**Background**

A large appliance manufacturer wants an entry-level robot vacuum cleaner to sell under its own brand. Its buyers live in small flats with mostly hard floors and a few low rugs. They want dust, crumbs and hair kept down between proper cleanings, and won't pay for navigation. The price is reopened every year, so bought items should be common types with more than one source. This is a cheap product, and cost decides between otherwise equal solutions.

**Goals**

- Clean by itself for one hour per charge, at a mean draw of about 15 W.
- Sweep a path at least 240 mm wide, at 0.2 m/s or more.
- Give 0.3 kPa of suction.
- Carry 0.1 kg of dust. The user empties it and cleans its filter without tools.
- Notice furniture at a push of 5 N or less, and stop before stairs.
- Let the user replace the battery with one screwdriver.

**Constraints**

- Volume: 100,000 a year.
- Size: at most 320 mm across its rigid parts, and 90 mm high, to pass under beds and cupboards.
- Mass: at most 2 kg, empty.
- Floors: cross door strips 4 mm high with edges bevelled at 30 degrees.
- Duty: 400 hours in two years, in dry rooms, among dust, hair and pet fluff.
- Charging: from the customer's existing adapter, 19 V and 0.6 A, with a 5.5 x 2.1 mm barrel plug, within 5 hours.
- Safety: IEC 60335-2-2.
- Maker: a general appliance firm with plastics, sheet-metal, machining, electronics and assembly departments, and the usual outside suppliers of castings, rubber, springs, motors, textiles, glass, printing and packaging.

---

**What the floor asks of it**

I take 1.5 kg for the robot and 0.1 kg of dust, so 15.7 N on the floor. Rolling on a rug at 15 % of that takes 2.4 N. Climbing a 30 degree bevel takes 0.58 of the load on the climbing wheel. With about a third of the weight on the front support, that is 3 N there, and 6 N when both driven wheels climb at once. A drive rated at 6 N in all, with more for a moment, covers these cases if the tyres find the friction of 0.58 that the bevel asks. A collision at 0.23 m/s carries 0.5 x 1.6 x 0.23² = 0.04 J.

**Suction alone, with two side brushes**

A driven roller would lift more from carpet, but it needs another motor, a gearbox and bearings that collect hair. For hard floors I leave it out. Dirt goes through an 80 x 10 mm slot with a rubber scraper behind it. Two side brushes stand 160 mm apart and reach about 58 mm, so they sweep about 276 mm. They turn opposite ways, both toward the slot.

**A round body with the dust on top**

The body is 282 mm across. I weighed a drawer at the rear against a bin that drops in from above. A drawer drags its seals sideways and takes the rear, where the fan stands. The bin drops into a T-shaped well that is closed but for the slot and the fan's grille, so spilt dust stays off the boards, and the lid squeezes two foam gaskets straight down from 3 to 2 mm.

Air rises through the slot, lifts a film flap and enters the bin. It leaves upward through a felt filter, runs rearward under the bin's cover and drops through a grille into the fan. The cover snaps onto the bin and clamps the filter. All of this opens by hand.

The three 18650 cells stand one above the other, 56 mm high, under a hatch with one screw. Laid flat they would cover about 67 x 56 mm and run into the caster's dome.

**Wheel drives that fit beside the well**

A motor lying across the robot would take at least its 31 mm length between well and wheel, before any gears. Lying fore and aft, ahead of the gears, it takes its 24.4 mm diameter. That calls for a worm. A single-start worm on 35 teeth, then 21 on 47, gives 78 to 1. The motor turns at 7,500 rpm on 12 V, but only at about 5,600 on 9 V, with the cells nearly empty. The 62 mm wheel then turns at 72 rpm, or 0.23 m/s, where 17 on 51 teeth would leave 0.17. With a fuller pack the main board holds the wheels to the same 0.23, by the encoders on their motors.

Each wheel is rated at 0.1 N m, which is 0.1 / 0.031 = 3.2 N, so 6.4 N for both. The worm's lead angle is 4.9 degrees. With friction of 0.1 and the spur stage, the train is about 43 % efficient, so the motor must give 0.1 / (78 x 0.43) = 3.0 mN m, or 1.8 W at 5,600 rpm. That takes a third more torque and current than 17 on 51 would, but a common 3 W motor is good for 3.8 mN m. The low lead angle also holds the robot still without a brake.

At the 0.3 N m peak, the final gear's teeth carry 0.3 / 0.0141 = 21 N. Over a 3.7 mm face that is about 24 MPa in its acetal and some 29 MPa in the pinion's nylon, which is acceptable for a short jam, as acetal yields at about 65 MPa and moist nylon at about 45. The worm is brass, the compound gear nylon, and the acetal housing forms the bearings.

**Keeping grip on rugs and strips**

Two wheels and a nose caster always stand on a floor. But once the mouth plate rides on a rug or a thick strip, fixed wheels would lose their load. So each gearbox swings on a pivot 50 mm ahead of the axle, and its wheel can drop 4 mm. The spring pulls 6.2 N at 31.5 mm from the pivot, which presses the wheel down with 6.2 x 31.5 / 50 = 3.9 N, plus the module's own weight. That should stay just under the wheel's share of the robot, estimated at 4.9 N, so that the body rests on its stop unless the wheels pull hard. The spring's pull can only be settled once robot and module are weighed.

The mouth plate is 5 mm above the floor, with 30 degree ramps all round. The brush hubs clear it by 7 mm and the bumper by 13 mm. The caster's roller trails its stem by 7 mm, so the floor swings it round.

**Feeling walls and seeing stairs**

The bumper covers the front half and moves 4 mm. Switches behind it would need leads into the nose. Instead it turns two paddles, whose flags stand in light barriers on the main board. Two springs of 0.11 N/mm return it. At full stroke they push back with about 1.6 N, before friction.

Three infrared sensors look down, one at the nose and one ahead of each wheel. The nose sensor is 35 mm ahead of the trailing caster's contact, which leaves 0.15 s to stop.

**Fan, power and wiring**

The 62 mm impeller at 12,000 rpm has a tip speed of 39 m/s, and 0.5 x 1.2 x 39² = 0.9 kPa. The target is a third of that, which leaves room for a simple moulded impeller and scroll. Brushed motors serve everywhere. Brushless ones would last longer, but each needs its own driver, which adds cost.

The pack holds 11.1 V x 1.5 Ah = 16.7 Wh. It has its own protection and thermistor. A fuse and the master switch stand in the line to every drive. The charger gives 0.55 A and works with that switch on or off.

Two harnesses run along the well, tied into forks on the chassis. Each wheel's leads are tied to its motor and hang in a loop, so the suspension can move. The shell's two leads have slack and a plug at the shell's end.

**How the pieces are made**

At 100,000 a year the housings are moulded, mostly in ABS with 2 mm walls and drafted sides. The chassis carries every module and the top shell forms the well. Most hooks and catches are shaped between the two halves of their moulds. Slides are kept for side holes, the bumper's tongues and the cover's snap windows.

Axles and headed pins are cold headed, since their collars and heads would waste bar on a lathe. The worm is turned, because its thread and bore must run true together. Felt, film, foam and the scraper are cut from sheet, and the steel motor plates are stamped.

Motors, gear motors, cells, sensors, connectors and screws are common market types, which helps in the yearly price talks. Second sources are still to be found for the brush gear motor, with its hexagon output, and the EE-SX1106 light barrier.

**Building and opening it**

The caster's fork goes into the chassis from below, and its stem from above. Sensors, brush motors, wheel modules, fan and paddles are then lowered in, and last the main board with its plugs. The top shell is built up separately with nozzle, ring, button, key board, switch, charge socket and bumper. Its two leads are plugged in, it is lowered, and six screws from below close the robot. Mouth plate and brushes follow from below. The battery then goes in through its hatch, and comes out the same way.

**Check against the brief**

- Size: met. 78 mm high against 90, and about 286 mm across over the master switch against 320.
- Mass: 1.5 kg is an estimate; to be weighed.
- Path: met, 276 mm against 240. Beside a wall the bristles stop about 3 mm short of the body's edge.
- Speed: met by the sum above, with 0.23 m/s against 0.2 down to 9 V; to be tested with the wheels loaded. A full pack of 12.6 V would drive the robot at 0.33 and leave only 0.11 s at the stairs, so the main board holds it to 0.23 and the stairs keep their 0.15 s.
- Suction of 0.3 kPa: to be tested.
- Dust: 0.1 kg is not met with household dust, as the bin holds only about 0.17 litres. Light fluff fills it long before that weight. 0.1 / 0.17 is 0.6 kg per litre, which sand reaches and household dust doesn't, so I must ask the buyer whether a lighter load will do or the bin, and the body with it, has to grow.
- One hour at 15 W: to be tested. 16.7 Wh gives 1.1 h at 15 W. The wheel motors are rated at 0.4 A each, but held to 0.23 m/s they need only about 9 V, so each takes 0.4 x 9 / 11.1 = 0.32 A from the pack. If all motors draw their rated currents, that makes 1.64 A in all, the draw is 18 W and the run 55 minutes, and both targets are missed. The main board therefore slows the fan until the whole draw is 15 W, and the suction has to be tested at that fan speed. That is for a new pack. 400 hours are some 360 charges, by which Li-ion cells commonly lose a fifth, and 0.9 h is left. So the pack needs cells of about 2 Ah, which come in the same size and charge in 3.6 h plus the taper.
- Charging: 1.5 / 0.55 = 2.7 h plus the taper; to be timed against 5 h.
- Door strips: to be tested. The mouth plate clears 4 mm by 1 mm, but the folded scraper, 1 mm thick, fills that gap. If it drags, it must be thinner or the plate higher, and if dusty tyres slip on the bevel, they need a softer TPE. A square edge would probably stop the small caster.
- Touch: about 1.6 N plus friction, against 5 N; to be tested.
- Stairs: to be tested going forward. Nothing looks down at the rear, so the robot may only back over ground that it has just crossed.
- Emptying and battery change: met. Lid, bin, cover and filter come off by hand, and the battery takes one screw and a latched plug.
- 400 hours: to be tested. The fan motor's brushes, the worm without an outer bearing and the gearbox's lapped seam, its only seal, are the doubtful points. Their remedies would be a brushless fan motor, a bearing at the worm's free end and a seal at the axle.
- IEC 60335-2-2: to be tested.
- Cost: not costed.

Two more trade-offs are mine. The axle lies 18 mm behind the middle, so in a turn the nose sweeps 159 mm instead of 141, and the robot must back off first. And the compound gear's mould has steel only about 0.6 mm thick at some tooth roots, so those parts are wear inserts.

The model below still has the 0.17 litre bin and the 1.5 Ah pack. I won't release it before the suction is tested with the fan at its limit and the buyer has answered on the bin, as both can alter moulds.

design.py (build123d, millimetres) builds the pieces and their assembly, and ends with product, the parts list, where each made piece names the folder of its shop programs. Its other words: bodies: what moves as one, the first standing still; joins: how the copies of a body hold; joints: a tree, each at 0 in the pose drawn; after: joints that move first; holds_by: the pair that keeps a setting, or hand, or load; loose: taken away before the rest moves; stops: copies that meet at the end of a range; couples: gears, screws, belts and cables; followers: pushed along until they touch; rolls: how it runs on the floor; springs: their two ends; cables: drawn only; order: each copy with the way it comes from, and how far; show: about six seconds of the product at work; along: threaded on before the wire is fixed; limbs: a latch, tab or flap that bends as part of its piece; yearly: how many are made in a year; spec: the ratings, loads, sizes and flows of such a product; turn: leaves its place by turning; drives: what moves each axis; tools: tool points with their payload. Part 1 of 3:

FILE: design.py
"""+y is forward, +x its right side."""
from functools import cache
from math import acos, asin, atan2, cos, degrees, hypot, pi, radians, sin, sqrt, tan

from build123d import *


WALL, THIN, DRAFT, PLAY, PRESS, PIVOT_PRESS = 2, 1.6, 1, 0.2, 0.06, 0.05
CUT, KEEP = Mode.SUBTRACT, Mode.INTERSECT
SIDES = (1, -1)  # right, left
PILOT, CLEAR, BOSS = 2.3, 3.3, 6.4  # for 2.9 thread-forming screws
PILOT_S, CLEAR_S, BOSS_S, HEAD_S = 1.75, 2.6, 5, 4.8  # for 2.2 thread-forming screws
PCB = 1.6
# radii in the inside corners of mouldings: between walls, between thin walls, at the roots of ribs and bosses, and where another piece sits in the corner
BLEND, THIN_BLEND, ROOT, SEAT_BLEND = WALL / 2, THIN / 2, 0.6, 0.4
SHUT_OFF = 4  # lean of the edges at which the halves of a mould shut on each other

# Body
BODY_R, NOSE_R, SHOULDER_Y = 141, 131, 3
BELLY, FLOOR, SEAM, BEVEL = 10, 12, 20, 7.5  # underside
SKIRT = SEAM + PLAY
DECK, RIM_IN, RIM_OUT, TOP = 71, 75, 73, 76.5
RING_IN, RING_OUT = 101.5, 115
RING_HOOKS, RING_HOOK_W, RING_CATCH = (20, 90, 160, 215, 325), 8.8, 63.5  # uneven, so the ring fits one way
RING_CHAMFER, RING_FOOT, RING_PEG, RING_PEG_D = 0.6, RING_CATCH - 3, (-37, -102), 2.4  # the peg feeds the ring in its mould
SCOOP = ((RING_IN, TOP, 29, 4.2), (RING_OUT, TOP - 0.7, 26, 2.4))  # at both edges of the ring: radius, height, width, depth
LID_R, LID_CROWN = 101, 78
LID_TABS, TAB_SLOT, LID_HOOKS, LID_HOOK_W = (54, 126), DECK + 2.1, (232, 308), 18
LID_HOOK_ROOT, LID_CATCH, LID_CREST, LID_HOOK_TIP, LID_BARB, LID_RAMP = 74.3, 66, 65, 63.3, 0.9, 35
LID_RIB, LID_PRESS, LID_GAP = 52, 0.8, 25
BUTTON, BUTTON_D, BUTTON_SEAT, BUTTON_STROKE, BUTTON_FLOAT = (0, -126), 14, 70.5, 0.3, 0.3
LENS_X, LENS_D = 24, 4.4
SWITCH_ANGLE, JACK_ANGLE, PORT_Z, PORT_R = -43.5, -33, 35, 140.3
SWITCH_HOLE, JACK_HOLE = (13.6, 8.8), (11, 8.8)  # KCD11 rocker; snap-in 5.5 x 2.1 socket
HATCH_X, HATCH_Y0, HATCH_Y1, HATCH_TAB, HATCH_SCREW = 36.5, 44.5, 69, (7, 78.5), (0, 73.6)
HATCH_SEAT, TONGUE_X = 69.2, 20

# Bin well, bin and filter
ARM_X, ARM_Y0, ARM_Y1, STEM_X, STEM_Y, NOTCH_Y, NOTCH_R = 80.5, -9, 38, 52, -61.5, -65, 15.5
EAR_Y = (ARM_Y0 + ARM_Y1) / 2
LEDGE, LEDGE_Z, SCALLOP_Z, SHELF_Z, WELL_Z, WELL_BLEND = 4.2, 67, 65, 60, 14.5, 0.8
SHELF_Y, SHELF_R, SHELF_EDGE, SHELF_BUMP, BUMP_R = -69, 55, -33, (21, -17), 4.5
SLOT_Y, SLOT_L, SLOT_W, INLET_RIM, INLET_Z, NOZZLE_HOOK_X = 7, 80, 10, 7.3, 40, 23.5
NOZZLE_TOP, NOZZLE_CATCH = INLET_Z - WALL, INLET_Z - 1
FAN = (0, -62)
GRILLE_IN, GRILLE_OUT, GRILLE_Y, GRILLE_STEP = 27.5, 41, -45, 12.3
BIN_WALL, BIN_DRAFT, BIN_BOTTOM, BIN_STEP, BIN_TRAY, BIN_TOP = 1.5, 0.8, 15.4, 43, 62.5, 71.5
BIN_RIM_IN, BIN_TRAY_IN, BIN_BODY_IN, FILTER_IN, FRAME_IN = 2, 4.6, 6.9, 6.6, 7  # inside the well's outline
GASKET_T, GASKET_GAP = 3, 2  # the bin's two gaskets, free and seated
SNAP_X, SNAP_W, SNAP_BARB, SNAP_SILL, SNAP_RAMP = 32, 7, 0.5, 70.2, 35  # of the bin's cover
BIN_FOOT, BIN_GATE = BIN_BOTTOM - 0.4, (0, 26)
BIN_HEEL = -1.3  # rear edge of the bin's deep pocket
FILTER_Z, FILTER_T = BIN_TRAY + BIN_WALL, 0.5
FILTER_PITCH, FILTER_ROWS, FRAME_TOP = 18.8, (14.5, -2, -18.5), FILTER_Z + FILTER_T + 1.8

# Bumper
BUMPER_LIP, BUMPER_END, BUMPER_FOOT, BUMPER_STROKE = 123.5, 8.5, 13, 4
BUMPER_YAW = degrees(BUMPER_STROKE / 2 / NOSE_R)  # when it is struck on one side
GUIDE_Z, NOSE_GUIDE_X, SIDE_GUIDE_Y, GUIDE_W, TOE_X = 17.9, 25, 18, 10, (123.8, 125.5)
PADDLE, PADDLE_Z, PADDLE_HUB, PADDLE_ARM = (19, 109), 36, 6.7, 26
FLAG_R, FLAG_ANGLE, FLAG_LAP = 23, -55, 3.3  # at rest the flag reaches so many degrees past the beam
PADDLE_SPRING_X, PADDLE_SEAT, PADDLE_SPRING, PADDLE_REST = 20, 6, 14, 0.3

# Wheel modules
AXLE_Y, WHEEL_R, WHEEL_X, WHEEL_W, RIM_R = -18, 31, 109.5, 15, 27
GEARBOX_X, GEARBOX_HALF, GEAR_FACE = 91, 9, 6.2
MODULE, WORM_TEETH, PINION_TEETH, FINAL_TEETH, WORM_D = 0.6, 35, 21, 47, 7
LEAD, WORM_THREAD, WORM_NECK, WORM_TIP, WORM_FACE = pi * MODULE, 12, 3, 0.46, 4
WORM_HELIX = degrees(atan2(MODULE, WORM_D))
COMPOUND_Y = AXLE_Y + MODULE * (PINION_TEETH + FINAL_TEETH) / 2
MOTOR_Z = WHEEL_R + (MODULE * WORM_TEETH + WORM_D) / 2
MOTOR_Y, PLATE_T, PLATE_W, PLATE_H, MOTOR_HOLES = 17.5, 1, 14.4, 30, 17
WHEEL_TAPPED, FAN_TAPPED = 2.5, 4  # room for screws in the motors' faces
PIVOT, KEEL_Z, KEEL_TOP, KEEL_END, KEEL_STOP, DROP = (32, 26), 21, 31, 63, 52, 4
SWING = degrees(asin(DROP / (PIVOT[0] - AXLE_Y)))
GEARBOX_SCREWS, EAR_D = ((-38.5, 25), (7.5, 58), (43, 26)), 7.6
SPRING_PEG, PEG_D, SPRING_POST_Y = (-2, 57.5), 2.6, -48
PEG_ROOT, PEG_TAPER = 3.4, 5.5  # the gearbox's peg narrows toward the joint face, where the spring's hook sits
ENCODER_Y, ARCH_R, ARCH_Z, ARCH_EAR = 54.5, 33, 18, 39.5
ARCH_X0, ARCH_X1 = 104, 121
AXLE_D, AXLE_END_D, AXLE_COLLAR, GEAR_SEAT, HUB_SEAT = 4, 3.5, 1.5, 6.5, 8

# Fan, caster, brushes, sensors, battery and boards
SCROLL_TOP, CUP_R, CUP_TOP, FAN_SEAL_Z, EYE_R, FAN_MOTOR_Z, FAN_HOLES = 26, 43.6, 55, 56.5, 20, 32, 16
FAN_SCREWS = ((-48.5, FAN[1]), (0, FAN[1] - 48.5), (53, FAN[1] - 8))
CASTER, CASTER_ROOF, CASTER_BUSH, ROLLER_R, TRAIL = (0, 92), 25, 39, 9, 7
BRUSH, BRUSH_ANGLE, BRUSH_MOUNT, BRUSH_EARS, BRUSH_MOTOR = (80, 80), 215, 21, ((14, 17), (14, -17)), 21
BRUSH_R, BRUSH_ARM_Z, BRUSH_DROOP, BRUSH_HEX, BRUSH_NECK, BRUSH_ROOF = 59, 12.75, 15, 5, 13.6, 16
CLIFF_R, CLIFF_ANGLES, CLIFF_Z, CLIFF_SCREW, CLIFF_SOCKET, CLIFF_KEY = 120.5, (22, 90, 158), 18.5, 10.5, -10.3, -15
CLIFF_CLIPS, CLIFF_BAR = ((0, 1.9), (0, -1.9)), 1.2  # the clips of a TCRT5000; the bar between its two eyes
MOUTH_Z, MOUTH_SCREWS, SCRAPER_Y = 5, ((55, -12), (-55, -12)), -1.6
PACK_Y, PACK_L, PACK_W, PACK_H = (HATCH_Y0 + HATCH_Y1) / 2, 67, 19, 55.8
BAY_TOP, PACK_FOOT = 38, 20
PACK_LINK, SHELL_LINK, LINK_HALF, LINK_H = (42.3, 55, BAY_TOP), (78, -80, FLOOR), 11, 5.4  # plug and socket in the leads of the pack, and of switch and charge socket
TOWERS, TOWER_TOP = [(s * x, y) for x, y in ((58.5, -107.5), (128, -12), (66, 103)) for s in SIDES], 60
BOARD_Z, BOARD_POST, KEY_BOARD_Z, KEY_SCREW_X = 43, (42, 77.5), 62, 15
BOARD_SCREWS = [(s * x, y) for x, y in (PADDLE, BOARD_POST) for s in SIDES]
HARNESS_X, HARNESS_POST_Y, FORK_Z, FORK_HALF = 79.9, 51.5, 55.2, 4.3
PH, XH = (2, 4.5, 1.7, 6, 8), (2.5, 5.75, 2.35, 7, 9.8)  # JST series: pitch, width, pins to front wall, height, height when mated
SOCKETS = {  # on the main board: x, y, series, pins; those that take the same plug have the same pin-out
    "battery": (11.5, 78, XH, 3), "shell": (25, 78, XH, 4), "keys": (-14, 78, PH, 4), "fan": (-29, 78, XH, 2),
    "right wheel": (47.5, 91.5, PH, 5), "left wheel": (-47.5, 91.5, PH, 5), "right brush": (50, 84, PH, 2), "left brush": (-50, 84, PH, 2),
    "right cliff": (49, 99.5, PH, 3), "nose cliff": (CLIFF_SOCKET + 1, 110, PH, 3), "left cliff": (-49, 99.5, PH, 3)}


# ---------------------------------------------------------------- sketches and features

def polar(r, angle, about=(0, 0)):
    return about[0] + r * cos(radians(angle)), about[1] + r * sin(radians(angle))


def lean(height, angle=DRAFT):
    return height * tan(radians(angle))


def both(x, y):
    return [(x, y), (-x, y)]


def outline(corners, grow=0, least=0.6):
    """A sketch from corners (x, y) or (x, y, radius), counter-clockwise, grown outward."""
    given, points, radii = [Vector(c[:2]) for c in corners], [], []
    for k, corner in enumerate(corners):
        a, b = (given[k] - given[k - 1]).normalized(), (given[(k + 1) % len(given)] - given[k]).normalized()
        turn = atan2(a.cross(b).Z, a.dot(b))
        points.append(given[k] + Vector(a.Y + b.Y, -a.X - b.X).normalized() * (grow / cos(turn / 2)))
        radius = corner[2] if len(corner) > 2 else 0
        radii.append(max(radius + (grow if turn > 0 else -grow), least) if radius and grow else radius)
    with BuildSketch() as s:
        Polygon(*points, align=None)
        for point, radius in zip(points, radii):
            if radius:
                fillet(s.vertices().sort_by_distance(point)[0], radius)
    return s.sketch


def rect(x0, x1, y0, y1, r=0):
    (x0, x1), (y0, y1) = sorted((x0, x1)), sorted((y0, y1))
    return outline([(x0, y0, r), (x1, y0, r), (x1, y1, r), (x0, y1, r)])


def discs(d, *at, bore=0):
    with BuildSketch() as s:
        with Locations(*(at or [(0, 0)])):
            Circle(d / 2)
            if bore:
                Circle(bore / 2, mode=CUT)
    return s.sketch


def bar(a, b, width):
    """A round-ended bar between two points."""
    with BuildSketch() as s:
        with Locations(((a[0] + b[0]) / 2, (a[1] + b[1]) / 2)):
            SlotCenterToCenter(hypot(b[0] - a[0], b[1] - a[1]), width, degrees(atan2(b[1] - a[1], b[0] - a[0])))
    return s.sketch


def hexagon(across):
    with BuildSketch() as s:
        RegularPolygon(across / 2, 6, major_radius=False)
    return s.sketch


def eased(sketch, radius, near):
    """Rounds the sketch's corners that lie nearest to the given points."""
    with BuildSketch() as s:
        add(sketch)
        fillet([s.vertices().sort_by_distance((*p, 0))[0] for p in near], radius)
    return s.sketch


def blunted(sketch, radius):
    """Rounds all outside corners of a sketch or, with a negative radius, all inside ones."""
    return Sketch(offset(offset(sketch, -radius), radius).faces())


def creases(part, hollow=True):
    """The sharp edges of a solid: those in its inside corners, or else those on its outside ones."""
    sides = {}
    for face in part.faces():
        for edge in face.edges():
            sides.setdefault(edge, []).append(face.normal_at(edge @ 0.5))
    bends = {edge: normals[0].cross(normals[-1]).dot(edge % 0.5) for edge, normals in sides.items()}
    return ShapeList(edge for edge, bend in bends.items() if (-bend if hollow else bend) > 0.1)


def level_edges(part, *heights):
    """Of a solid or a list of edges, those that lie flat at one of the heights."""
    spans = [(edge, edge.bounding_box()) for edge in part.edges()]
    return ShapeList(edge for edge, box in spans if any(abs(box.min.Z - z) + abs(box.max.Z - z) < 0.01 for z in heights))


def prisms(sketches, z0, z1, draft=DRAFT):
    """Extrusions from z0 to z1 whose sides lean in by the draft."""
    out = []
    for sketch in sketches if isinstance(sketches, list) else [sketches]:
        for face in sketch.faces():
            solid = Solid.extrude(Pos(0, 0, z0) * face, (0, 0, z1 - z0))
            walls = [f for f in solid.faces() if abs(f.normal_at().Z) < 0.01]
            out.append(solid.draft(walls, Plane((0, 0, z0), z_dir=(0, 0, z1 - z0)), draft) if draft else solid)
    return out


def pad(sketches, z0, z1, draft=DRAFT, mode=Mode.ADD):
    add(prisms(sketches, z0, z1, draft), mode=mode)


def pocket(sketches, z0, z1, draft=DRAFT):
    pad(sketches, z0, z1, draft, CUT)


def eased_pad(sketch, z0, z1, draft, radius, level):
    """An extrusion whose edge at one level is rounded."""
    with BuildPart() as p:
        pad(sketch, z0, z1, draft)
        fillet(level_edges(p, level), radius)
    return p.part


def spun(profile, arc=360, at=0):
    """A profile of (r, z) corners revolved about z, through an arc that is centred on an angle."""
    face = (outline(profile) if isinstance(profile, list) else profile).face()
    return Rot(0, 0, at - arc / 2 if arc < 360 else at) * Solid.revolve(Plane.XZ * face, arc, Axis.Z)


def lathe(profile, mode=Mode.ADD):
    add(spun(profile), mode=mode)


def sectors(profile, arc, angles):
    return [spun(profile, arc, a) for a in angles]


def hooks(profile, width, angles):
    """Hanging sectors of a width at the deck, whose sides lean for the mould's shut-off."""
    half = width / 2 + lean(TOP - DECK, SHUT_OFF)
    wedge = prisms(rect(90, 130, -half, half), TOP, 55, SHUT_OFF)[0]
    return [Rot(0, 0, a) * (spun(profile, 20) & wedge) for a in angles]


def band(r0, r1, z0, z1):
    return [(r0, z0), (r1, z0), (r1, z1), (r0, z1)]


def rooted_ring(r0, r1, tip, root, radius):
    """The section of a drafted ring that hangs under a wall, with its blended roots."""
    out = lean(root - tip, 0.6)
    return [(r0, tip), (r1, tip), (r1 + out, root, radius), (r1 + 2 * radius, root), (r1 + 2 * radius, root + 1), (r0 - 2 * radius, root + 1),
            (r0 - 2 * radius, root), (r0 - out, root, radius)]


def along_x(sketch, x0, x1):
    """A (y, z) sketch extruded along x."""
    return Solid.extrude(Plane.YZ.offset(x0) * sketch.face(), (x1 - x0, 0, 0))


def cored(points, d, mouth, end, seat=3):
    """Screw and pin holes with a lead-in at the mouth, and draft as far as the straight seat at their end."""
    way, taper = 1 if end > mouth else -1, abs(end - mouth) - seat
    r = d / 2 + (lean(taper, 0.6) if taper > 1 else 0)
    drafted = [(d / 2, end - way * seat)] if taper > 1 else []
    hole = spun([(0, mouth), (r + 0.35, mouth), (r, mouth + way * 0.5), *drafted, (d / 2, end), (0, end)])
    return [Pos(p) * hole for p in points]


def pilots(points, d, mouth, end, seat=3):
    add(cored(points, d, mouth, end, seat), mode=CUT)


def gear(teeth, phase=0, backlash=0.08):
    """Involute teeth of 20 degrees, one of them centred on the phase angle."""
    pitch = MODULE * teeth / 2
    base, tip, root = pitch * cos(radians(20)), pitch + MODULE, pitch - 1.25 * MODULE
    involute = lambda r: tan(acos(min(base / r, 1))) - acos(min(base / r, 1))
    half = lambda r: degrees((LEAD / 2 - backlash) / (2 * pitch) + involute(pitch) - involute(r))
    start, edges = max(base, root), []
    for k in range(teeth):
        a, step = phase + k * 360 / teeth, 360 / teeth
        for way in SIDES:
            edges.append(Edge.make_three_point_arc(*(polar(r, a + way * half(r)) for r in (start, pitch, tip))))
            if start > root:
                edges.append(Edge.make_line(*(polar(r, a + way * half(r)) for r in (root, start))))
        edges.append(Edge.make_line(polar(tip, a - half(tip)), polar(tip, a + half(tip))))
        edges.append(Edge.make_line(polar(root, a + half(root)), polar(root, a + step - half(root))))
    return Face(Wire(edges))


# ---------------------------------------------------------------- outlines that pieces share

def rim_z(r):
    """Height of the shell's sloping top outside the ring."""
    return RIM_IN + (RIM_OUT - RIM_IN) * (r - RING_OUT) / (BODY_R - RING_OUT)


def body_plan(inset):
    """Full size behind the shoulders, set back in front to make room for the bumper."""
    plan = discs(2 * (NOSE_R - inset)) + rect(-160, 160, -160, SHOULDER_Y - inset)
    return eased(plan, 1.5, both(NOSE_R - inset, SHOULDER_Y - inset)) if inset else plan


@cache
def shell_form(inset):
    r, step = BODY_R - inset, RING_OUT + PLAY + inset
    top, (head, foot) = r - lean(RIM_OUT - SKIRT), (BLEND, 0) if inset else (0, THIN_BLEND)
    with BuildPart() as p:
        lathe([(0, SKIRT), (r, SKIRT), (top, RIM_OUT - inset, 4.5 - inset), (step + 0.15, RIM_IN - inset, head), (step, DECK - inset, foot), (0, DECK - inset)])
        pad(body_plan(inset), SKIRT, TOP, 2.1, KEEP)
        fillet(creases(p, hollow=not inset).filter_by_position(Axis.Z, SKIRT + 1, TOP).filter_by(lambda edge: (edge @ 0.5).Y > -SHOULDER_Y), BLEND)
    return p.part


def tee(grow, armpit=4):
    """The T of the bin well, with the notch round the fan motor."""
    right = [(STEM_X, STEM_Y, 7), (STEM_X, ARM_Y0, armpit), (ARM_X, ARM_Y0, 7), (ARM_X, ARM_Y1, 7)]
    plan = outline(right + [(-x, y, r) for x, y, r in right[::-1]], grow, 3) - discs(2 * (NOTCH_R - grow), (0, NOTCH_Y))
    return eased(plan, 2.5, both(NOTCH_R - grow, STEM_Y - grow))


def shelf(grow):
    """The raised part of the stem, over the fan, with its two bumps; from below, these are open to the fan's room."""
    r, y = SHELF_R + grow, SHELF_EDGE + grow
    plan = eased(discs(2 * r, (0, SHELF_Y)) + rect(-64, 64, -130, y), max(3 - grow, 2), both(sqrt(r * r - (y - SHELF_Y) ** 2), y))
    return blunted(plan + [bar((0, SHELF_Y), bump, 2 * (BUMP_R + grow)) for bump in both(*SHELF_BUMP)], -1.5)


def slot(grow):
    x = (SLOT_L - SLOT_W) / 2
    return bar((-x, SLOT_Y), (x, SLOT_Y), SLOT_W + 2 * grow)


def arch(grow):
    """The arched opening over the fan."""
    return discs(2 * (GRILLE_OUT + grow), FAN, bore=2 * (GRILLE_IN - grow)) & rect(-60, 60, GRILLE_Y - grow, 0)


def scallops(grow):
    """The two finger hollows, which reach under the bin's ears, and the bar that joins them."""
    both_ends = bar((-ARM_X - 3, EAR_Y), (ARM_X + 3, EAR_Y), 26.5 + 2 * grow)
    return both_ends - rect(2 * grow + 0.5 - ARM_X, ARM_X - 0.5 - 2 * grow, -99, 99), both_ends


def well_room():
    """The deep T round the inlet's boss, the shelf, the ledge and the scallops, each with a blended floor."""
    hollows, across = scallops(0)
    deep = blunted(tee(-LEDGE) - shelf(-lean(LEDGE_Z - SHELF_Z)), 2.6)
    with BuildPart() as p:
        pad(deep, LEDGE_Z, WELL_Z)
        fillet(level_edges(p, WELL_Z), 1.5)
        pocket(slot(INLET_RIM), INLET_Z, BELLY, -DRAFT)
        fillet(level_edges(creases(p, hollow=False), WELL_Z), BLEND)
        add(eased_pad(tee(-LEDGE), LEDGE_Z, SHELF_Z, DRAFT, BLEND, SHELF_Z))
        add(eased_pad(tee(0) + across, DECK, LEDGE_Z, 2, BLEND, LEDGE_Z))
        add(eased_pad(blunted(hollows, 1.4), DECK, SCALLOP_Z, 2, BLEND, SCALLOP_Z))
    return p.part


def well_form():
    """The well as it hangs under the deck."""
    with BuildPart() as p:
        pad(tee(WALL - LEDGE), LEDGE_Z, WELL_Z - WALL)
        fillet(level_edges(p, WELL_Z - WALL), 1.5)
        pad(tee(WALL), DECK, LEDGE_Z - WALL, 2)
        fillet(level_edges(creases(p), LEDGE_Z - WALL), BLEND)
        for plan, z in ((shelf(-WALL), SHELF_Z - WALL), (slot(INLET_RIM - WALL), INLET_Z - WALL)):
            add(eased_pad(plan, z, BELLY, -DRAFT, BLEND, z), mode=CUT)
        pad(scallops(WALL)[0], DECK, SCALLOP_Z - WALL, 2)
        fillet(level_edges(creases(p), SCALLOP_Z - WALL), BLEND)
    return p.part


def hatch_plan(grow):
    x, y = HATCH_TAB
    right = [(HATCH_X, HATCH_Y0, 0.8), (HATCH_X, HATCH_Y1, 0.8), (x, HATCH_Y1, 0.8), (x, y, 0.8)]
    return outline(right + [(-a, b, r) for a, b, r in right[::-1]], grow, 0.5)


def port(angle):
    """A plane on the side wall, looking out."""
    return Plane((*polar(PORT_R, angle), PORT_Z), x_dir=(*polar(1, angle + 90), 0), z_dir=(*polar(1, angle), 0))


def port_tool(angle, hole):
    """A window in the side wall, with a flat for the bezel; both windows are drafted for one slide."""
    w, h = hole[0] / 2, hole[1] / 2
    with BuildPart() as p:
        pad(rect(-w - 0.2, w + 0.2, -h - 0.2, h + 0.2), 0, -3, 6.5)
        pad(rect(-w - 1.3, w + 1.3, -h - 1.3, h + 1.3), 0, 6, -6.5)
    return port(angle) * p.part


def paddle_windows():
    return prisms([rect(s * (PADDLE[0] + PADDLE_ARM - 4), s * (PADDLE[0] + PADDLE_ARM + 8), 110, 135) for s in SIDES], SKIRT, PADDLE_Z + 5, 3)


def scroll(grow):
    """The fan's spiral, of two half circles, and its outlet to the rear."""
    y = FAN[1]
    front = discs(2 * (42 + grow), (4, y)) & rect(-60, 60, y, 0)
    rear = discs(2 * (35.5 + grow), (-2.5, y)) & rect(-60, 60, -120, y)
    return front + rear + outline([(22 - grow, -112 - grow, 3 + grow), (46 + grow, -112 - grow, 3 + grow), (46 + grow, y), (22 - grow, y)])


def brush_place(side):
    return Pos(side * BRUSH[0], BRUSH[1]) * Rot(0, 0, BRUSH_ANGLE if side > 0 else 180 - BRUSH_ANGLE)


def cliff_place(angle):
    """x runs along the rim, from the socket to the screw."""
    return Pos(polar(CLIFF_R, angle)) * Rot(0, 0, angle + (90 if angle > 90 else -90))


def spot(place, *point):
    return tuple((place * Pos(*point)).position)


BRUSH_SCREWS = [spot(brush_place(s), *ear)[:2] for s in SIDES for ear in BRUSH_EARS]
CLIFF_SCREWS = [spot(cliff_place(a), CLIFF_SCREW, 0)[:2] for a in CLIFF_ANGLES]
ARCH_SCREWS = [(s * (ARCH_X0 + ARCH_X1) / 2, AXLE_Y + way * ARCH_EAR) for s in SIDES for way in SIDES]
KEY_SCREWS, LENSES = both(KEY_SCREW_X, BUTTON[1]), both(LENS_X, BUTTON[1])
BUMPER_IN = BODY_R - WALL - lean(PADDLE_Z + 3 - BUMPER_FOOT)  # where the paddles touch
NOSE_Y = sqrt((BUMPER_IN - 2) ** 2 - (PADDLE[0] + PADDLE_ARM) ** 2) - PADDLE[1]
LUG_X = [GEARBOX_X + s * (GEARBOX_HALF + 2) for s in SIDES]


def pivot_holes(side):
    return along_x(discs(3 - PIVOT_PRESS, PIVOT), side * (LUG_X[1] - 3), side * (LUG_X[0] + 3))


# ---------------------------------------------------------------- the outside

def hatch_tongues(grow, y0):
    return [rect(x - 5.5 - grow, x + 5.5 + grow, y0, HATCH_Y0 + 3) for x in (TONGUE_X, -TONGUE_X)]


def hatch_opening():
    return prisms(rect(1.5 - HATCH_X, HATCH_X - 1.5, HATCH_Y0 + 1.5, HATCH_Y1 - 1.5), HATCH_SEAT, HATCH_SEAT - 2.8, -DRAFT)


def nozzle_catches(reach):
    return [rect(x - 5.5, x + 5.5, SLOT_Y - reach, SLOT_Y + reach) for x in (NOZZLE_HOOK_X, -NOZZLE_HOOK_X)]


def make_top_shell():
    under, step, key_seat = DECK - WALL, RING_OUT + PLAY, KEY_BOARD_Z + PCB
    ribs = [Pos(FAN) * Rot(0, 0, k * GRILLE_STEP) * rect(-0.6, 0.6, 20, 45) for k in range(-4, 5)]
    with BuildPart() as p:
        add(shell_form(0))
        add(shell_form(WALL), mode=CUT)
        # bosses, the well and the hatch's seat, with blended roots under the deck
        add(prisms(discs(BOSS - 0.4, *TOWERS), TOWER_TOP, RIM_OUT + 0.2, -0.6) + prisms(discs(BOSS_S, *KEY_SCREWS), key_seat, RIM_OUT, -0.6)
            + prisms(discs(LENS_D + 3, *LENSES), RIM_OUT, BUTTON_SEAT))
        fillet(creases(p), ROOT)
        pad(discs(BUTTON_D + 3.6, BUTTON), RIM_OUT, BUTTON_SEAT)
        add([well_form(), *prisms(hatch_plan(1.8), under, HATCH_SEAT - 1.8)])
        fillet(level_edges(creases(p), under), BLEND)
        add(paddle_windows() + [port_tool(SWITCH_ANGLE, SWITCH_HOLE), port_tool(JACK_ANGLE, JACK_HOLE)], mode=CUT)
        # catches for the hooks of ring and lid
        add(sectors([(step + 0.06, RING_CATCH), (step + 1.7, RING_CATCH), (step + 1.8, under), (step, under)], 5, RING_HOOKS)
            + sectors(band(LID_R + PLAY, LID_R + 1.9, LID_CATCH, under), 12, LID_HOOKS))
        add(cored(TOWERS, PILOT, TOWER_TOP, DECK) + cored(KEY_SCREWS, PILOT_S, key_seat, DECK), mode=CUT)
        # holes for the button, the lenses and the ring's feed peg, slots for the hooks of lid and ring
        add(cored([BUTTON], BUTTON_D + 2 * PLAY, BUTTON_SEAT, TOP, 6) + cored(LENSES, LENS_D + PLAY, BUTTON_SEAT, TOP, 6)
            + sectors(band(LID_R - 3.5, LID_R + PLAY, under, DECK), 12, LID_HOOKS) + sectors(band(step - 3, step, under, DECK + BLEND), 5, RING_HOOKS)
            + prisms(discs(RING_PEG_D + 1.4, RING_PEG), DECK, under), mode=CUT)
        # battery hatch: screw boss, gaps for its tongues, recess and opening
        add(prisms(discs(11, HATCH_SCREW), under, HATCH_SEAT - 2.8) + prisms(discs(BOSS_S + 0.4, HATCH_SCREW), under, 61))
        pocket(hatch_tongues(0.5, HATCH_Y0 - 3), under, HATCH_SEAT - 1.8, -DRAFT)
        add(prisms(hatch_plan(0.3), DECK, HATCH_SEAT, 0) + prisms(hatch_tongues(0.5, HATCH_Y0 - 0.3), HATCH_SEAT, under, 0)
            + hatch_opening() + prisms(discs(8, HATCH_SCREW), HATCH_SEAT, HATCH_SEAT - 1.2, 0) + cored([HATCH_SCREW], PILOT_S, HATCH_SEAT - 1.2, 61), mode=CUT)
        # the sealing land for the fan, and the bin's well
        with Locations(FAN):
            lathe(rooted_ring(CUP_R - 1.8, CUP_R, FAN_SEAL_Z, under, BLEND))
        fillet(level_edges(creases(p), SHELF_Z - WALL), ROOT)
        add(well_room(), mode=CUT)
        fillet(p.faces().filter_by(Plane.XY).filter_by_position(Axis.Z, DECK, DECK).sort_by(SortBy.AREA)[-1].inner_wires().sort_by(SortBy.LENGTH)[-1].edges(), WELL_BLEND)
        # fan grille with its rim and nine ribs; suction slot with its sealing bead, and four catches for the nozzle
        pad(arch(2), SHELF_Z, BIN_TRAY - GASKET_GAP)
        pad(slot(INLET_RIM - 0.5) - slot(INLET_RIM - 1.7), INLET_Z, BIN_STEP - GASKET_GAP, 5)
        add(prisms(arch(0) - ribs, SHELF_Z - WALL, SHELF_Z + 1, 0) + prisms(slot(0) + nozzle_catches(6.6), INLET_Z - WALL, INLET_Z, 0)
            + prisms(nozzle_catches(9.3), NOZZLE_CATCH, INLET_Z, 0), mode=CUT)
    return p.part


def ring_scoop(grow):
    """The finger hollow at the rear of the ring, which falls toward the lid's lip."""
    sections = []
    for (r, top, width, depth), over in zip(SCOOP, (-2, 0.5)):
        radius = (width ** 2 / 4 + depth ** 2) / (2 * depth)
        sections.append(Wire.make_circle(radius + grow, Plane((0, -r - over, top - depth + radius), x_dir=(0, 0, 1), z_dir=(0, -1, 0))))
    return Solid.make_loft(sections, ruled=True)


def make_trim_ring():
    r, barb = RING_OUT, RING_CATCH - PLAY
    rim = DECK + RING_CHAMFER
    hook = [(r - 1.3, rim), (r - 1.15, RING_FOOT), (r - 0.2, RING_FOOT), (r + 0.7, barb - 0.6), (r + 0.7, barb), (r + 0.08, barb), (r, rim)]
    with BuildPart() as channel:
        lathe([(RING_IN + THIN - 0.1, DECK), (RING_OUT - THIN + 0.1, DECK), (RING_OUT - THIN, TOP - 2.5), (RING_IN + THIN, TOP - 1.8)])
        add(ring_scoop(1.7), mode=CUT)
    with BuildPart() as p:
        lathe([(RING_IN - 0.1, DECK), (RING_OUT - RING_CHAMFER, DECK), (RING_OUT, rim), (RING_OUT - 0.1, TOP - 0.7, 0.8), (RING_IN, TOP, 0.6)])
        add(channel.part, mode=CUT)
        add(ring_scoop(0), mode=CUT)
        add(sectors(band(RING_IN - 1, RING_IN + 3, DECK, TAB_SLOT), 9.6, LID_TABS), mode=CUT)
        add(hooks(hook, RING_HOOK_W, RING_HOOKS))
        pad(discs(RING_PEG_D, RING_PEG), RING_FOOT, TOP - 1.5, -0.6)  # the gate's vestige stands on its end, in the open under the deck
    return p.part


def lid_section(inset):
    r, crown = LID_R - inset, (0, LID_CROWN - inset)
    with BuildSketch() as s:
        with BuildLine():
            Polyline(crown, (0, DECK), (r, DECK), (r - 0.1, TOP - inset))
            TangentArc(crown, (r - 0.1, TOP - inset), tangent=(1, 0))
        make_face()
        fillet(s.vertices().sort_by_distance((r, TOP, 0))[0], 0.5 if inset else 1.2)
    return s.sketch


def lid_windows():
    """Gaps in the skirt: two in which the hooks hang free, and one at the ring's scoop, where a finger gets under the crown."""
    gaps = [*((angle, LID_HOOK_W + 3) for angle in LID_HOOKS), (270, LID_GAP)]
    return prisms([Rot(0, 0, angle) * rect(LID_R - 4, LID_R + 0.6, -width / 2, width / 2) for angle, width in gaps], DECK, LID_HOOK_ROOT, SHUT_OFF)


def make_lid():
    """Two tabs go under the ring, and two ramped hooks under the deck. The hooks bend 0.7 at most (1.2 %), and let go at 10 to 20 N."""
    r, ramp, rib_foot = LID_R, LID_BARB / tan(radians(LID_RAMP)), BIN_TOP + BIN_WALL - LID_PRESS
    hook = [(r - 1.1, LID_HOOK_ROOT), (r - 0.9, LID_HOOK_TIP), (r - 0.1, LID_HOOK_TIP), (r + LID_BARB, LID_CREST - 0.2), (r + LID_BARB, LID_CREST),
            (r, LID_CREST + ramp), (r - 0.06, LID_HOOK_ROOT)]
    # the crown springs as this rib presses the bin onto its gaskets with about 6 N
    rib = [(LID_RIB - 1.05, rib_foot), (LID_RIB - 0.05, rib_foot), (LID_RIB + 0.03, TOP), (LID_RIB - 1.13, TOP)]
    with BuildPart() as p:
        lathe(lid_section(0) - lid_section(1.9) + outline(rib))
        add(sectors([(r - 1, DECK), (r + 3.2, DECK), (r + 3.1, DECK + 1.4), (r - 1, DECK + 2.2)], 8.4, LID_TABS))
        add(lid_windows(), mode=CUT)
        add(hooks(hook, LID_HOOK_W, LID_HOOKS))
    return p.part


def bumper_guides():
    """Tongues that run in the chassis' rim."""
    nose = [rect(s * NOSE_GUIDE_X - GUIDE_W / 2, s * NOSE_GUIDE_X + GUIDE_W / 2, NOSE_R - 9, BODY_R) for s in SIDES]
    side = [rect(s * TOE_X[0], s * BODY_R, SIDE_GUIDE_Y - GUIDE_W / 2, SIDE_GUIDE_Y + GUIDE_W / 2) for s in SIDES]
    return [guide & discs(2 * BODY_R - WALL) for guide in nose + side]


def bumper_form(inset):
    r, above = BODY_R - inset, 0.7 + WALL - inset
    top = r - lean(RIM_OUT + above - BUMPER_FOOT)
    foot = [(r + 0.9, BUMPER_FOOT), (r - lean(3), BUMPER_FOOT + 3)] if inset else [(r, BUMPER_FOOT)]  # a lead-in for the paddles
    return spun([(0, BUMPER_FOOT), *foot, (top, rim_z(top) + above, 4.5 - inset), (RING_OUT, RIM_IN + above), (0, RIM_IN + above)])


def bumper_plan():
    plan = discs(2 * BODY_R + 10, bore=2 * BUMPER_LIP - 2 * lean(62)) & rect(-160, 160, BUMPER_END - lean(62), 160)
    return eased(plan, 6, both(BUMPER_LIP, BUMPER_END))


def make_bumper():
    heel = SIDE_GUIDE_Y - GUIDE_W / 2
    with BuildPart() as p:
        add(bumper_form(0))
        add(bumper_form(WALL), mode=CUT)
        pad(bumper_plan(), BUMPER_FOOT, TOP + 2, DRAFT, KEEP)
        pad(bumper_guides(), GUIDE_Z, SEAM, 0)
        # toes that hook behind the chassis' rim, so that the ends can't be spread
        pad([rect(s * TOE_X[0], s * TOE_X[1], heel, heel + 4.5) for s in SIDES], GUIDE_Z, GUIDE_Z - 3, 5)
    return p.part


def make_hatch():
    with BuildPart() as p:
        pad(hatch_plan(0), HATCH_SEAT, DECK, 2)
        pad(discs(7.6, HATCH_SCREW), HATCH_SEAT, HATCH_SEAT - 1.2)
        tongue = outline([(HATCH_Y0 - 2.2, 67.6), (HATCH_Y0 + 3, 67.6), (HATCH_Y0 + 3, HATCH_SEAT), (HATCH_Y0, HATCH_SEAT), (HATCH_Y0, 68.9), (HATCH_Y0 - 2.2, 68.6)])
        add([along_x(tongue, x - 5.5, x + 5.5) for x in (TONGUE_X, -TONGUE_X)])
        pocket(discs(HEAD_S, HATCH_SCREW), DECK, HATCH_SEAT)
        pocket(discs(CLEAR_S, HATCH_SCREW), HATCH_SEAT, HATCH_SEAT - 1.2, 0)
    return p.part


KEY_TOP = KEY_BOARD_Z + PCB + 5


def make_button():
    """It lies on the key's plunger, with its flange clear of the shell."""
    r, flange, top = BUTTON_D / 2, BUTTON_SEAT - BUTTON_FLOAT, RIM_IN + 0.3
    with BuildPart() as p:
        lathe([(0, KEY_TOP), (1.2, KEY_TOP), (1.3, top - 1.5), (r - 1.5, top - 1.7), (r - 1.4, flange - 1.2), (r + 1.3, flange - 1.2), (r + 1.3, flange),
               (r, flange), (r - 0.1, top - 0.3, 0.8), (0, top)])
    return p.part


def make_lens():
    """A domed cap on a tube that stands over its lamp, shut in between shell and key board."""
    r, foot, flange, top = LENS_D / 2, KEY_BOARD_Z + PCB + PLAY, BUTTON_SEAT - 1.2, RIM_IN + 0.6
    with BuildPart() as p:
        lathe([(1.45, foot), (2.5, foot), (2.6, flange), (r + 1, flange), (r + 1, BUTTON_SEAT), (r, BUTTON_SEAT), (r, top, 1.9), (0, top),
               (0, top - 2), (0.95, top - 2)])
    return p.part


# ---------------------------------------------------------------- dust bin (drawn as it sits in the well)

def bin_steps(grow):
    """Plans of what the bin stands over: the inlet's boss with all that lies behind the deep pocket, and the shelf."""
    heel = BIN_HEEL - lean(BIN_STEP - BIN_BOTTOM)
    return slot(INLET_RIM + 1 + grow) + rect(-99, 99, -99, heel + grow), shelf(1.6 + grow)


def bin_form():
    with BuildPart() as p:
        for inset, z in ((BIN_BODY_IN, BIN_BOTTOM), (BIN_TRAY_IN, BIN_TRAY), (BIN_RIM_IN, LEDGE_Z)):
            pad(tee(-inset), BIN_TOP, z, BIN_DRAFT)
        fillet(level_edges(creases(p), BIN_TRAY), BIN_WALL / 2)
        fillet(level_edges(creases(p), LEDGE_Z), SEAT_BLEND)
        for plan, z in zip(bin_steps(0), (BIN_STEP, BIN_TRAY)):
            add(eased_pad(plan, z, FLOOR, -DRAFT, BIN_WALL / 2, z), mode=CUT)
    return p.part


def bin_room():
    """Four tiers with rounded corners: the deep pocket, the step over the inlet, the filter's tray and the rim."""
    body, r = tee(-BIN_BODY_IN - BIN_WALL), BIN_WALL / 2
    deep, step = (blunted(body - bin_steps(BIN_WALL - lean(BIN_TOP - z, BIN_DRAFT))[k], 1.6) for k, z in enumerate((BIN_STEP, BIN_TRAY)))
    tiers = ((deep, BIN_BOTTOM, r), (step, BIN_STEP, r), (tee(-BIN_TRAY_IN - BIN_WALL), BIN_TRAY, SEAT_BLEND), (tee(-BIN_RIM_IN - BIN_WALL), LEDGE_Z, r))
    with BuildPart() as p:
        for plan, z, radius in tiers:
            add(eased_pad(plan, BIN_TOP, z + BIN_WALL, BIN_DRAFT, radius, z + BIN_WALL))
    return p.part


def at_snaps(section, width):
    """A section of (outward from the bin's rim, z) at the cover's four snaps: two on the springy front wall and two at the rear."""
    walls = ((ARM_Y1 - BIN_RIM_IN, 1), (STEM_Y + BIN_RIM_IN, -1))
    return [along_x(outline([(y + way * out, z) for out, z in section][::way]), x - width / 2, x + width / 2) for y, way in walls for x in (SNAP_X, -SNAP_X)]


SNAP_CREST = SNAP_SILL + (SNAP_BARB - 0.1) / tan(radians(SNAP_RAMP))


def make_bin():
    root = SNAP_CREST - (SNAP_BARB + 0.1) / tan(radians(SNAP_RAMP))
    with BuildPart() as p:
        add(bin_form())
        pad(discs(17, *both(ARM_X - 4, EAR_Y)), LEDGE_Z, LEDGE_Z + BIN_WALL, 0)
        pad([tee(-BIN_BODY_IN - 1.2) & (rect(55, 99, 2, 99) + rect(-99, -55, 2, 99)), discs(5, BIN_GATE)], BIN_BOTTOM, BIN_FOOT, 0)  # feet, and the gate's seat
        add(at_snaps([(-0.1, root), (SNAP_BARB, SNAP_CREST), (-0.1, BIN_TOP)], SNAP_W))
        add(bin_room(), mode=CUT)
        pad(arch(1.8), FILTER_Z, FILTER_Z + 2.5)
        fillet(level_edges(creases(p), FILTER_Z), SEAT_BLEND)
        pocket(arch(0.3), BIN_TRAY, FILTER_Z + 2.5)
        pocket(slot(0), BIN_STEP, BIN_STEP + BIN_WALL, 0)  # inlet
    return p.part


def filter_plan(inset):
    """The frame laps 1.5 over the bin's ledge, with the sheet between them."""
    return (tee(-inset) - discs(2 * (GRILLE_OUT + 2.2), FAN)) & rect(-99, 99, GRILLE_Y + 1, 99)


def make_filter_frame():
    z = FILTER_Z + FILTER_T
    right = [(STEM_X - 14.5, GRILLE_Y), (STEM_X - 14.5, 4.5, 9), (ARM_X - 13, 4.5), (ARM_X - 13, ARM_Y1 - 14)]
    field = outline(right + [(-c[0], *c[1:]) for c in right[::-1]]) - discs(2 * (GRILLE_OUT + 5), FAN)
    bars = [rect(k * FILTER_PITCH - 0.8, k * FILTER_PITCH + 0.8, -60, 40) for k in (-3, -1, 0, 1, 3)]
    bars += [rect(k * FILTER_PITCH - 0.8, k * FILTER_PITCH + 0.8, FILTER_ROWS[1], 40) for k in (-2, 2)]
    bars += [rect(-80, 80, y - 0.8, y + 0.8) for y in FILTER_ROWS]
    grips = [rect(s * FILTER_PITCH - 1.5, s * FILTER_PITCH + 1.5, FILTER_ROWS[1], FILTER_ROWS[0]) for s in SIDES]
    with BuildPart() as p:
        pad(filter_plan(FRAME_IN), z, FRAME_TOP, 0)
        pocket([f for f in (field - bars - grips).faces() if f.area > 20], z, FRAME_TOP, 0)
        pad(grips, FRAME_TOP, z + 4, 3)
    return p.part


def make_filter_sheet():
    with BuildPart() as p:
        pad(filter_plan(FILTER_IN), FILTER_Z, FILTER_Z + FILTER_T, 0)
    return p.part


COVER_FOOT, COVER_RIB = LEDGE_Z + BIN_WALL + PLAY, FRAME_TOP - FILTER_T / 10
COVER_FIN_R, COVER_FIN_T, COVER_FIN_ANGLES = (43.5, 47.5), 1.1, (65, 90, 115)  # about the fan's axis


def cover_windows(reach):
    return at_snaps(band(-0.5, reach, SNAP_SILL, BIN_TOP), SNAP_W + 1)


def make_bin_cover():
    """It laps over the bin's rim, and snaps onto it with about 11 N."""
    fins = [Pos(*FAN) * Rot(0, 0, angle) * rect(*COVER_FIN_R, -COVER_FIN_T / 2, COVER_FIN_T / 2) for angle in COVER_FIN_ANGLES]
    with BuildPart() as p:
        pad(tee(-0.6), COVER_FOOT, BIN_TOP + BIN_WALL)
        pad(discs(19, *both(ARM_X - 6, EAR_Y)), BIN_TOP, BIN_TOP + BIN_WALL, 0)
        fillet(p.faces().sort_by(Axis.Z)[-1].edges(), 0.8)
        pocket(tee(0.1 - BIN_RIM_IN), BIN_TOP, COVER_FOOT, -DRAFT)
        add(cover_windows(2), mode=CUT)
        pad(tee(-FRAME_IN - 0.3) - tee(-FRAME_IN - 1.4), BIN_TOP, COVER_RIB, 0.6)  # clamps the filter on its ledge along the bin's walls
        pad(fins, BIN_TOP, COVER_RIB, 0.6)  # they clamp its arched edge, and the air passes between them
    return p.part


FLAP_T, FLAP_ROOT, FLAP_HINGE, FLAP_STRAP = 0.05, SLOT_Y - SLOT_W / 2 - 4, 3, 4


def make_inlet_flap():
    """It swings on three narrow straps, and opens 45 degrees at about 25 Pa."""
    x = SLOT_L / 2 + 1.5
    with BuildPart() as p:
        pad(rect(-x, x, FLAP_ROOT - 5, SLOT_Y + SLOT_W / 2 + 2, 2), BIN_STEP + BIN_WALL, BIN_STEP + BIN_WALL + FLAP_T, 0)
        pocket([rect(s * FLAP_STRAP / 2, s * (x - FLAP_STRAP), FLAP_ROOT, FLAP_ROOT + FLAP_HINGE, 0.5) for s in SIDES], BIN_STEP, BIN_STEP + 2 * BIN_WALL, 0)
    return p.part


# Both gaskets, like the fan's, are soft semi-closed-cell EPDM foam of 4 kPa, and bear on narrow beads: 3 N seat the bin

def make_inlet_gasket():
    with BuildPart() as p:
        pad(slot(INLET_RIM + 0.2) - slot(INLET_RIM - 3.2), BIN_STEP - GASKET_T, BIN_STEP, 0)
    return p.part


def make_grille_gasket():
    with BuildPart() as p:
        pad(eased(arch(3.6), 2, both(42, GRILLE_Y - 3.6)) - arch(0.3), BIN_TRAY - GASKET_T, BIN_TRAY, 0)
    return p.part


# ---------------------------------------------------------------- chassis and air path

@cache
def chassis_form(inside):
    with BuildPart() as p:
        if inside:
            lathe([(0, FLOOR), (BODY_R - BEVEL - 0.8, FLOOR, WALL), (BODY_R - 3.6, FLOOR + BEVEL - 2.8, WALL), (BODY_R - 3.5, SEAM + 3), (0, SEAM + 3)])
            pad(body_plan(WALL), SEAM + 3, BELLY, 2, KEEP)
            fillet(creases(p, hollow=False).filter_by_position(Axis.Z, BELLY, SEAM + 2), BLEND)
        else:
            lathe([(0, BELLY), (BODY_R - BEVEL, BELLY), (BODY_R - 0.05, BELLY + BEVEL), (BODY_R, SEAM), (0, SEAM)])
            pad(body_plan(0), SEAM, BELLY, 2, KEEP)
    return p.part


FORK_Y, RIB_TOP, RIB_DRAFT = SPRING_POST_Y - PEG_D / 2, FLOOR + 1.6, 0.6


def walls(*plans):
    """Walls and ribs on the chassis' floor, each as (plan at its foot, top), with blended junctions."""
    with BuildPart() as p:
        for top in sorted({top for _, top in plans}):
            pad(blunted(Sketch() + [plan for plan, z in plans if z >= top], -ROOT), FLOOR, top, RIB_DRAFT)
    return p.part


def from_top(plan, top):
    """A wall whose plan is given at its top."""
    return offset(plan, lean(top - FLOOR, RIB_DRAFT), kind=Kind.INTERSECTION), top


def rooted(features, radius=ROOT):
    """Features on a layer of the chassis' floor, into which their roots are blended."""
    with BuildPart() as p:
        pad(discs(2 * (BODY_R - BEVEL + 0.8)) & body_plan(1), FLOOR - 1, FLOOR, 0)
        add(features)
        fillet(level_edges(creases(p), FLOOR), radius)
    return p.part


def left_too(features):
    return features + [feature.mirror(Plane.YZ) for feature in features]

def wheel_bay():
    """Right side: wall under the arch, the rails of the pivot lugs with their ribs, the two stops, the spring post with its harness fork, and the harness' front post."""
    tail, (y, z) = GEARBOX_SCREWS[0], PIVOT
    low_stop = z + (tail[0] - y) * sin(radians(SWING)) + (tail[1] - z) * cos(radians(SWING)) - EAR_D / 2
    post, top = FORK_Y, SPRING_PEG[1] - 3.5
    wall = rect(ARCH_X0, ARCH_X1, AXLE_Y - ARCH_R - THIN, AXLE_Y + ARCH_R + THIN) - rect(100, ARCH_X1 - THIN, AXLE_Y - ARCH_R, AXLE_Y + ARCH_R)
    (outer, inner), front = LUG_X, AXLE_Y + ARCH_R
    with BuildPart() as p:
        add(walls((rect(52, inner, HARNESS_POST_Y - 0.6, HARNESS_POST_Y + 0.6) + rect(69.4, 70.6, -100, -8) + rect(52, inner, -30.6, -29.4), RIB_TOP),
                  (rect(inner - 1.4, inner + 0.1, post, HARNESS_POST_Y) + rect(outer - 0.8, outer + 0.8, front, KEEL_STOP + 1), z - 2),
                  (wall + rect(outer, ARCH_X0, front, front + THIN), ARCH_Z),
                  (rect(inner, outer, HARNESS_POST_Y - 1.2, KEEL_STOP + 1), KEEL_Z),
                  (rect(inner, GEARBOX_X + 8, tail[0] - 1, tail[0] + 1), low_stop),
                  (rect(HARNESS_X - 5, GEARBOX_X + 4, post - 1.2, post + 1.2) + rect(GEARBOX_X - 1.2, GEARBOX_X + 1.2, post - 9, post + 3)
                   + rect(HARNESS_X - 6, HARNESS_X + 1.1, HARNESS_POST_Y - 1.2, HARNESS_POST_Y + 1.2), top)))
        pad(rect(GEARBOX_X - 1.2, GEARBOX_X + 1.2, post - 5, post), FLOOR, SPRING_PEG[1] - 0.7, RIB_DRAFT)  # backs the peg up to the hook
        pad(discs(PEG_D, (GEARBOX_X, post)), top, DECK - WALL - 0.4, RIB_DRAFT)  # ends under the deck, so that the hook can't jump off
        pad([rect(HARNESS_X + s * (FORK_HALF - 2), HARNESS_X + s * FORK_HALF, post - 0.7, post + 0.7) for s in SIDES], top, top + 12, RIB_DRAFT)
        pad(rect(HARNESS_X - 3.2, HARNESS_X - 1.1, HARNESS_POST_Y - 0.7, HARNESS_POST_Y + 0.7), top, top + 12, RIB_DRAFT)  # keeps the wires out of the well's way
    return p.part


def pivot_lugs():
    """Right side."""
    y, z = PIVOT
    lug = outline([(y - 9, FLOOR), (y + 9, FLOOR), (y + 4.3, z + 4.5, 3.5), (y - 4.3, z + 4.5, 3.5)])
    return [along_x(lug, x - 2, x + 2) & prisms(rect(x - 1.7, x + 1.7, 0, 60), FLOOR, z + 6, RIB_DRAFT)[0] for x in LUG_X]


def nose_posts():
    """Right side: the paddle's post, spring seat and rest stop, and the board's rear post."""
    shoulder, x, y = PADDLE_Z - PADDLE_HUB, PADDLE[0] + PADDLE_SPRING_X, PADDLE[1] + PADDLE_SEAT - PADDLE_SPRING
    stop = PADDLE[1] + PADDLE_SEAT + 2.4 + PADDLE_REST  # holds the paddle while the bumper is off
    with BuildPart() as p:
        pad(discs(8.6, PADDLE), shoulder, FLOOR, -DRAFT)
        pad(discs(6.2, PADDLE), shoulder, BOARD_Z, 0.55)
        pad(discs(BOSS, BOARD_POST), BOARD_Z, FLOOR, -DRAFT)
        add(walls(from_top(rect(x - 4.5, x + 4.5, y - 1.3, y + 4) - rect(x - 3.2, x + 3.2, y, y + 9), PADDLE_Z + 3),
                  from_top(rect(x - 2.5, x + 2.5, stop, stop + 1.4), PADDLE_Z + 2),
                  (rect(x - 0.8, x + 0.8, y - 1, y + 3.7), PADDLE_Z - 2.6), (rect(x - 0.8, x + 0.8, y, stop + 1), PADDLE_Z - 4.5)))
    return p.part


def battery_bay():
    """With the cradle for the pack's plug, and two ribs that run to the nose."""
    x, y = PACK_L / 2 + 0.6, PACK_W / 2 + 0.5
    bay = rect(-x - THIN, x + THIN, PACK_Y - y - THIN, PACK_Y + y + THIN, 3) - rect(-x, x, PACK_Y - y, PACK_Y + y, 1.4)
    bay -= rect(x - 6, x + 3, PACK_Y - y - 3, PACK_Y - y + 5)  # the pack's lead rises through this corner
    cradle = [(PACK_LINK[0] + 5.6, PACK_LINK[1] + ahead) for ahead in (-1, 7)]
    return walls((rect(27.4, 28.6, PACK_Y + y + 1, 122) + rect(-27.4, -28.6, PACK_Y + y + 1, 122), RIB_TOP),
                 (bay + [rect(x + 0.8, a + 1, b - 0.8, b + 0.8) for a, b in cradle], BAY_TOP),
                 *((rect(a, a + 1.8, b - 0.8, b + 0.8), BAY_TOP + 4) for a, b in cradle))


def caster_dome():
    """With the bush for the stem."""
    roof = CASTER_ROOF + WALL
    return Pos(CASTER) * spun([(0, FLOOR), (19.2, FLOOR), (18.8, roof, 3), (4, roof, BLEND), (3.8, CASTER_BUSH), (0, CASTER_BUSH)])


def brush_cups():
    """They run into the rim."""
    cup = spun([(0, FLOOR - 1), (19, FLOOR - 1), (19, FLOOR), (17.2, FLOOR, BLEND), (14.3, BRUSH_ROOF + WALL, 2), (0, BRUSH_ROOF + WALL)])
    return [Pos(at) * cup & prisms(discs(2 * NOSE_R - WALL), BELLY, SEAM, 0)[0] for at in both(*BRUSH)]


def caster_room():
    return Pos(CASTER) * spun([(0, BELLY), (17.3, BELLY), (16.8, CASTER_ROOF, 1), (0, CASTER_ROOF)])


def brush_rooms():
    """Cups in the belly, in which the brushes' hubs run."""
    return [Pos(at) * spun([(0, BELLY), (16, BELLY), (13, BRUSH_ROOF, 1), (0, BRUSH_ROOF)]) for at in both(*BRUSH)]


def tower_bores():
    return eased_pad(discs(6.6, *TOWERS), TOWER_TOP - WALL, BELLY, -0.8, SEAT_BLEND, TOWER_TOP - WALL).solids()


def nozzle_seat():
    return prisms(slot(1.1), BELLY, FLOOR + 1.6, -6)


def bumper_tracks():
    """Notches in the rim for the bumper's tongues; the ends of the side ones are its stops."""
    nose = [rect(s * NOSE_GUIDE_X - GUIDE_W / 2 - PLAY, s * NOSE_GUIDE_X + GUIDE_W / 2 + PLAY, 120, 135) for s in SIDES]
    side = [rect(s * 124, s * 135, SIDE_GUIDE_Y - GUIDE_W / 2 - BUMPER_STROKE, SIDE_GUIDE_Y + GUIDE_W / 2) for s in SIDES]
    return prisms(nose + side, GUIDE_Z - 0.1, SEAM, 0)


def make_chassis():
    wheel_holes = [rect(s * 100.5, s * 118.7, AXLE_Y - 29.5, AXLE_Y + 29.5, 2) + rect(s * 80.8, s * 104, AXLE_Y - 16, AXLE_Y + 19, 2) for s in SIDES]
    vents = [rect(24.5, 43.5, v, v + 2.4, 1) for v in (-109.5 + 4 * k for k in range(6))]
    cliffs = [cliff_place(a) for a in CLIFF_ANGLES]
    small_bosses = ((BRUSH_SCREWS, BRUSH_MOUNT + 3), (CLIFF_SCREWS, CLIFF_Z), (ARCH_SCREWS, ARCH_Z))
    post_bore = PADDLE_Z - PADDLE_HUB - WALL
    lip = [(BODY_R - 4, SEAM - 1), (BODY_R - 1, SEAM - 1), (BODY_R - 1, SEAM), (BODY_R - WALL - PLAY, SEAM, SEAT_BLEND), (BODY_R - WALL - 0.4, SEAM + 2.5), (BODY_R - 4, SEAM + 2.5)]
    with BuildPart() as p:
        add(chassis_form(False))
        # lip that locates the shell; guides for the bumper
        add(spun(lip, 170, -90))
        add(chassis_form(True), mode=CUT)
        add(bumper_tracks(), mode=CUT)
        # caster dome with a prop for the board, cups for the brushes, and fan scroll
        add(rooted([caster_dome(), walls((scroll(THIN) - scroll(0), SCROLL_TOP))], THIN_BLEND))
        pad(rect(-3, 3, CASTER[1] - 18.4, CASTER[1] - 17), BOARD_Z, FLOOR, -RIB_DRAFT)
        add(brush_cups())
        # wheel bays, posts, battery bay, rear rib and collar of the suction slot
        add(rooted(left_too([wheel_bay(), nose_posts()]) + [battery_bay(), walls((rect(-55, 55, -118.6, -117.4) + slot(2.8), RIB_TOP))]))
        # pivot lugs, screw towers and bosses, and keyed rests for the cliff boards
        add(rooted(left_too(pivot_lugs()) + prisms(discs(9.6, *TOWERS), TOWER_TOP, FLOOR, -0.8)
                   + prisms(discs(BOSS, *FAN_SCREWS), SCROLL_TOP, FLOOR, -0.6) + prisms(discs(BOSS, *MOUTH_SCREWS), SEAM + 1, FLOOR, -0.6)
                   + [boss for points, top in small_bosses for boss in prisms(discs(BOSS_S, *points), top, FLOOR, -0.6)]
                   + prisms([at * rect(CLIFF_KEY - 1.4, CLIFF_KEY + 1.4, -4.5, 4.5) for at in cliffs], FLOOR, CLIFF_Z)))
        pad([at * rect(CLIFF_KEY - 1, CLIFF_KEY + 0.8, -1.2, 1.2) for at in cliffs], CLIFF_Z, CLIFF_Z + PCB, 0)
        add([caster_room(), *brush_rooms(), *(pivot_holes(s) for s in SIDES)], mode=CUT)
        # openings in the floor; towers and posts are cored from below
        add(prisms(wheel_holes + vents + [at * rect(s * CLIFF_BAR / 2, s * 6, -3.8, 3.8, 1) for at in cliffs for s in SIDES], BELLY, FLOOR, 0)
            + prisms([at * rect(-2, 2, -3.8, 3.8) for at in cliffs], PANE_TOP, FLOOR, 0) + prisms(discs(10.6, *both(*BRUSH)), BRUSH_ROOF, BRUSH_ROOF + WALL, 0)
            + nozzle_seat() + tower_bores()
            + eased_pad(discs(5.4, *both(*PADDLE)), post_bore, BELLY, -DRAFT, THIN_BLEND, post_bore).solids() + prisms(discs(3.2, *both(*BOARD_POST)), BOARD_Z - 15, BELLY, -DRAFT)
            # screw holes
            + prisms(discs(CLEAR, *TOWERS), TOWER_TOP - WALL, TOWER_TOP, 0) + cored([CASTER], 4 + PLAY, CASTER_BUSH, CASTER_ROOF, 6)
            + cored(BOARD_SCREWS, PILOT, BOARD_Z, BOARD_Z - 13) + cored(FAN_SCREWS, PILOT, SCROLL_TOP, FLOOR + 1) + cored(MOUTH_SCREWS, PILOT, BELLY, SEAM - 0.5)
            + [hole for points, top in small_bosses for hole in cored(points, PILOT_S, top, FLOOR - 0.4)], mode=CUT)
    return p.part


def make_nozzle():
    with BuildPart() as p:
        pad(slot(1.4), NOZZLE_TOP, BELLY)
        pocket(slot(0), NOZZLE_TOP, BELLY)
        y, catch = SLOT_W / 2, NOZZLE_CATCH + PLAY
        section = [(y, NOZZLE_TOP), (y + 1.4, NOZZLE_TOP), (y + 1.4, catch), (y + 2.05, catch), (y + 2.05, catch + 0.5), (y + 1.1, catch + 2.4), (y + 0.1, catch + 2.4)]
        add([along_x(outline([(SLOT_Y + s * a, z) for a, z in section][::s]), x - 5, x + 5) for s in SIDES for x in (NOZZLE_HOOK_X, -NOZZLE_HOOK_X)])
    return p.part
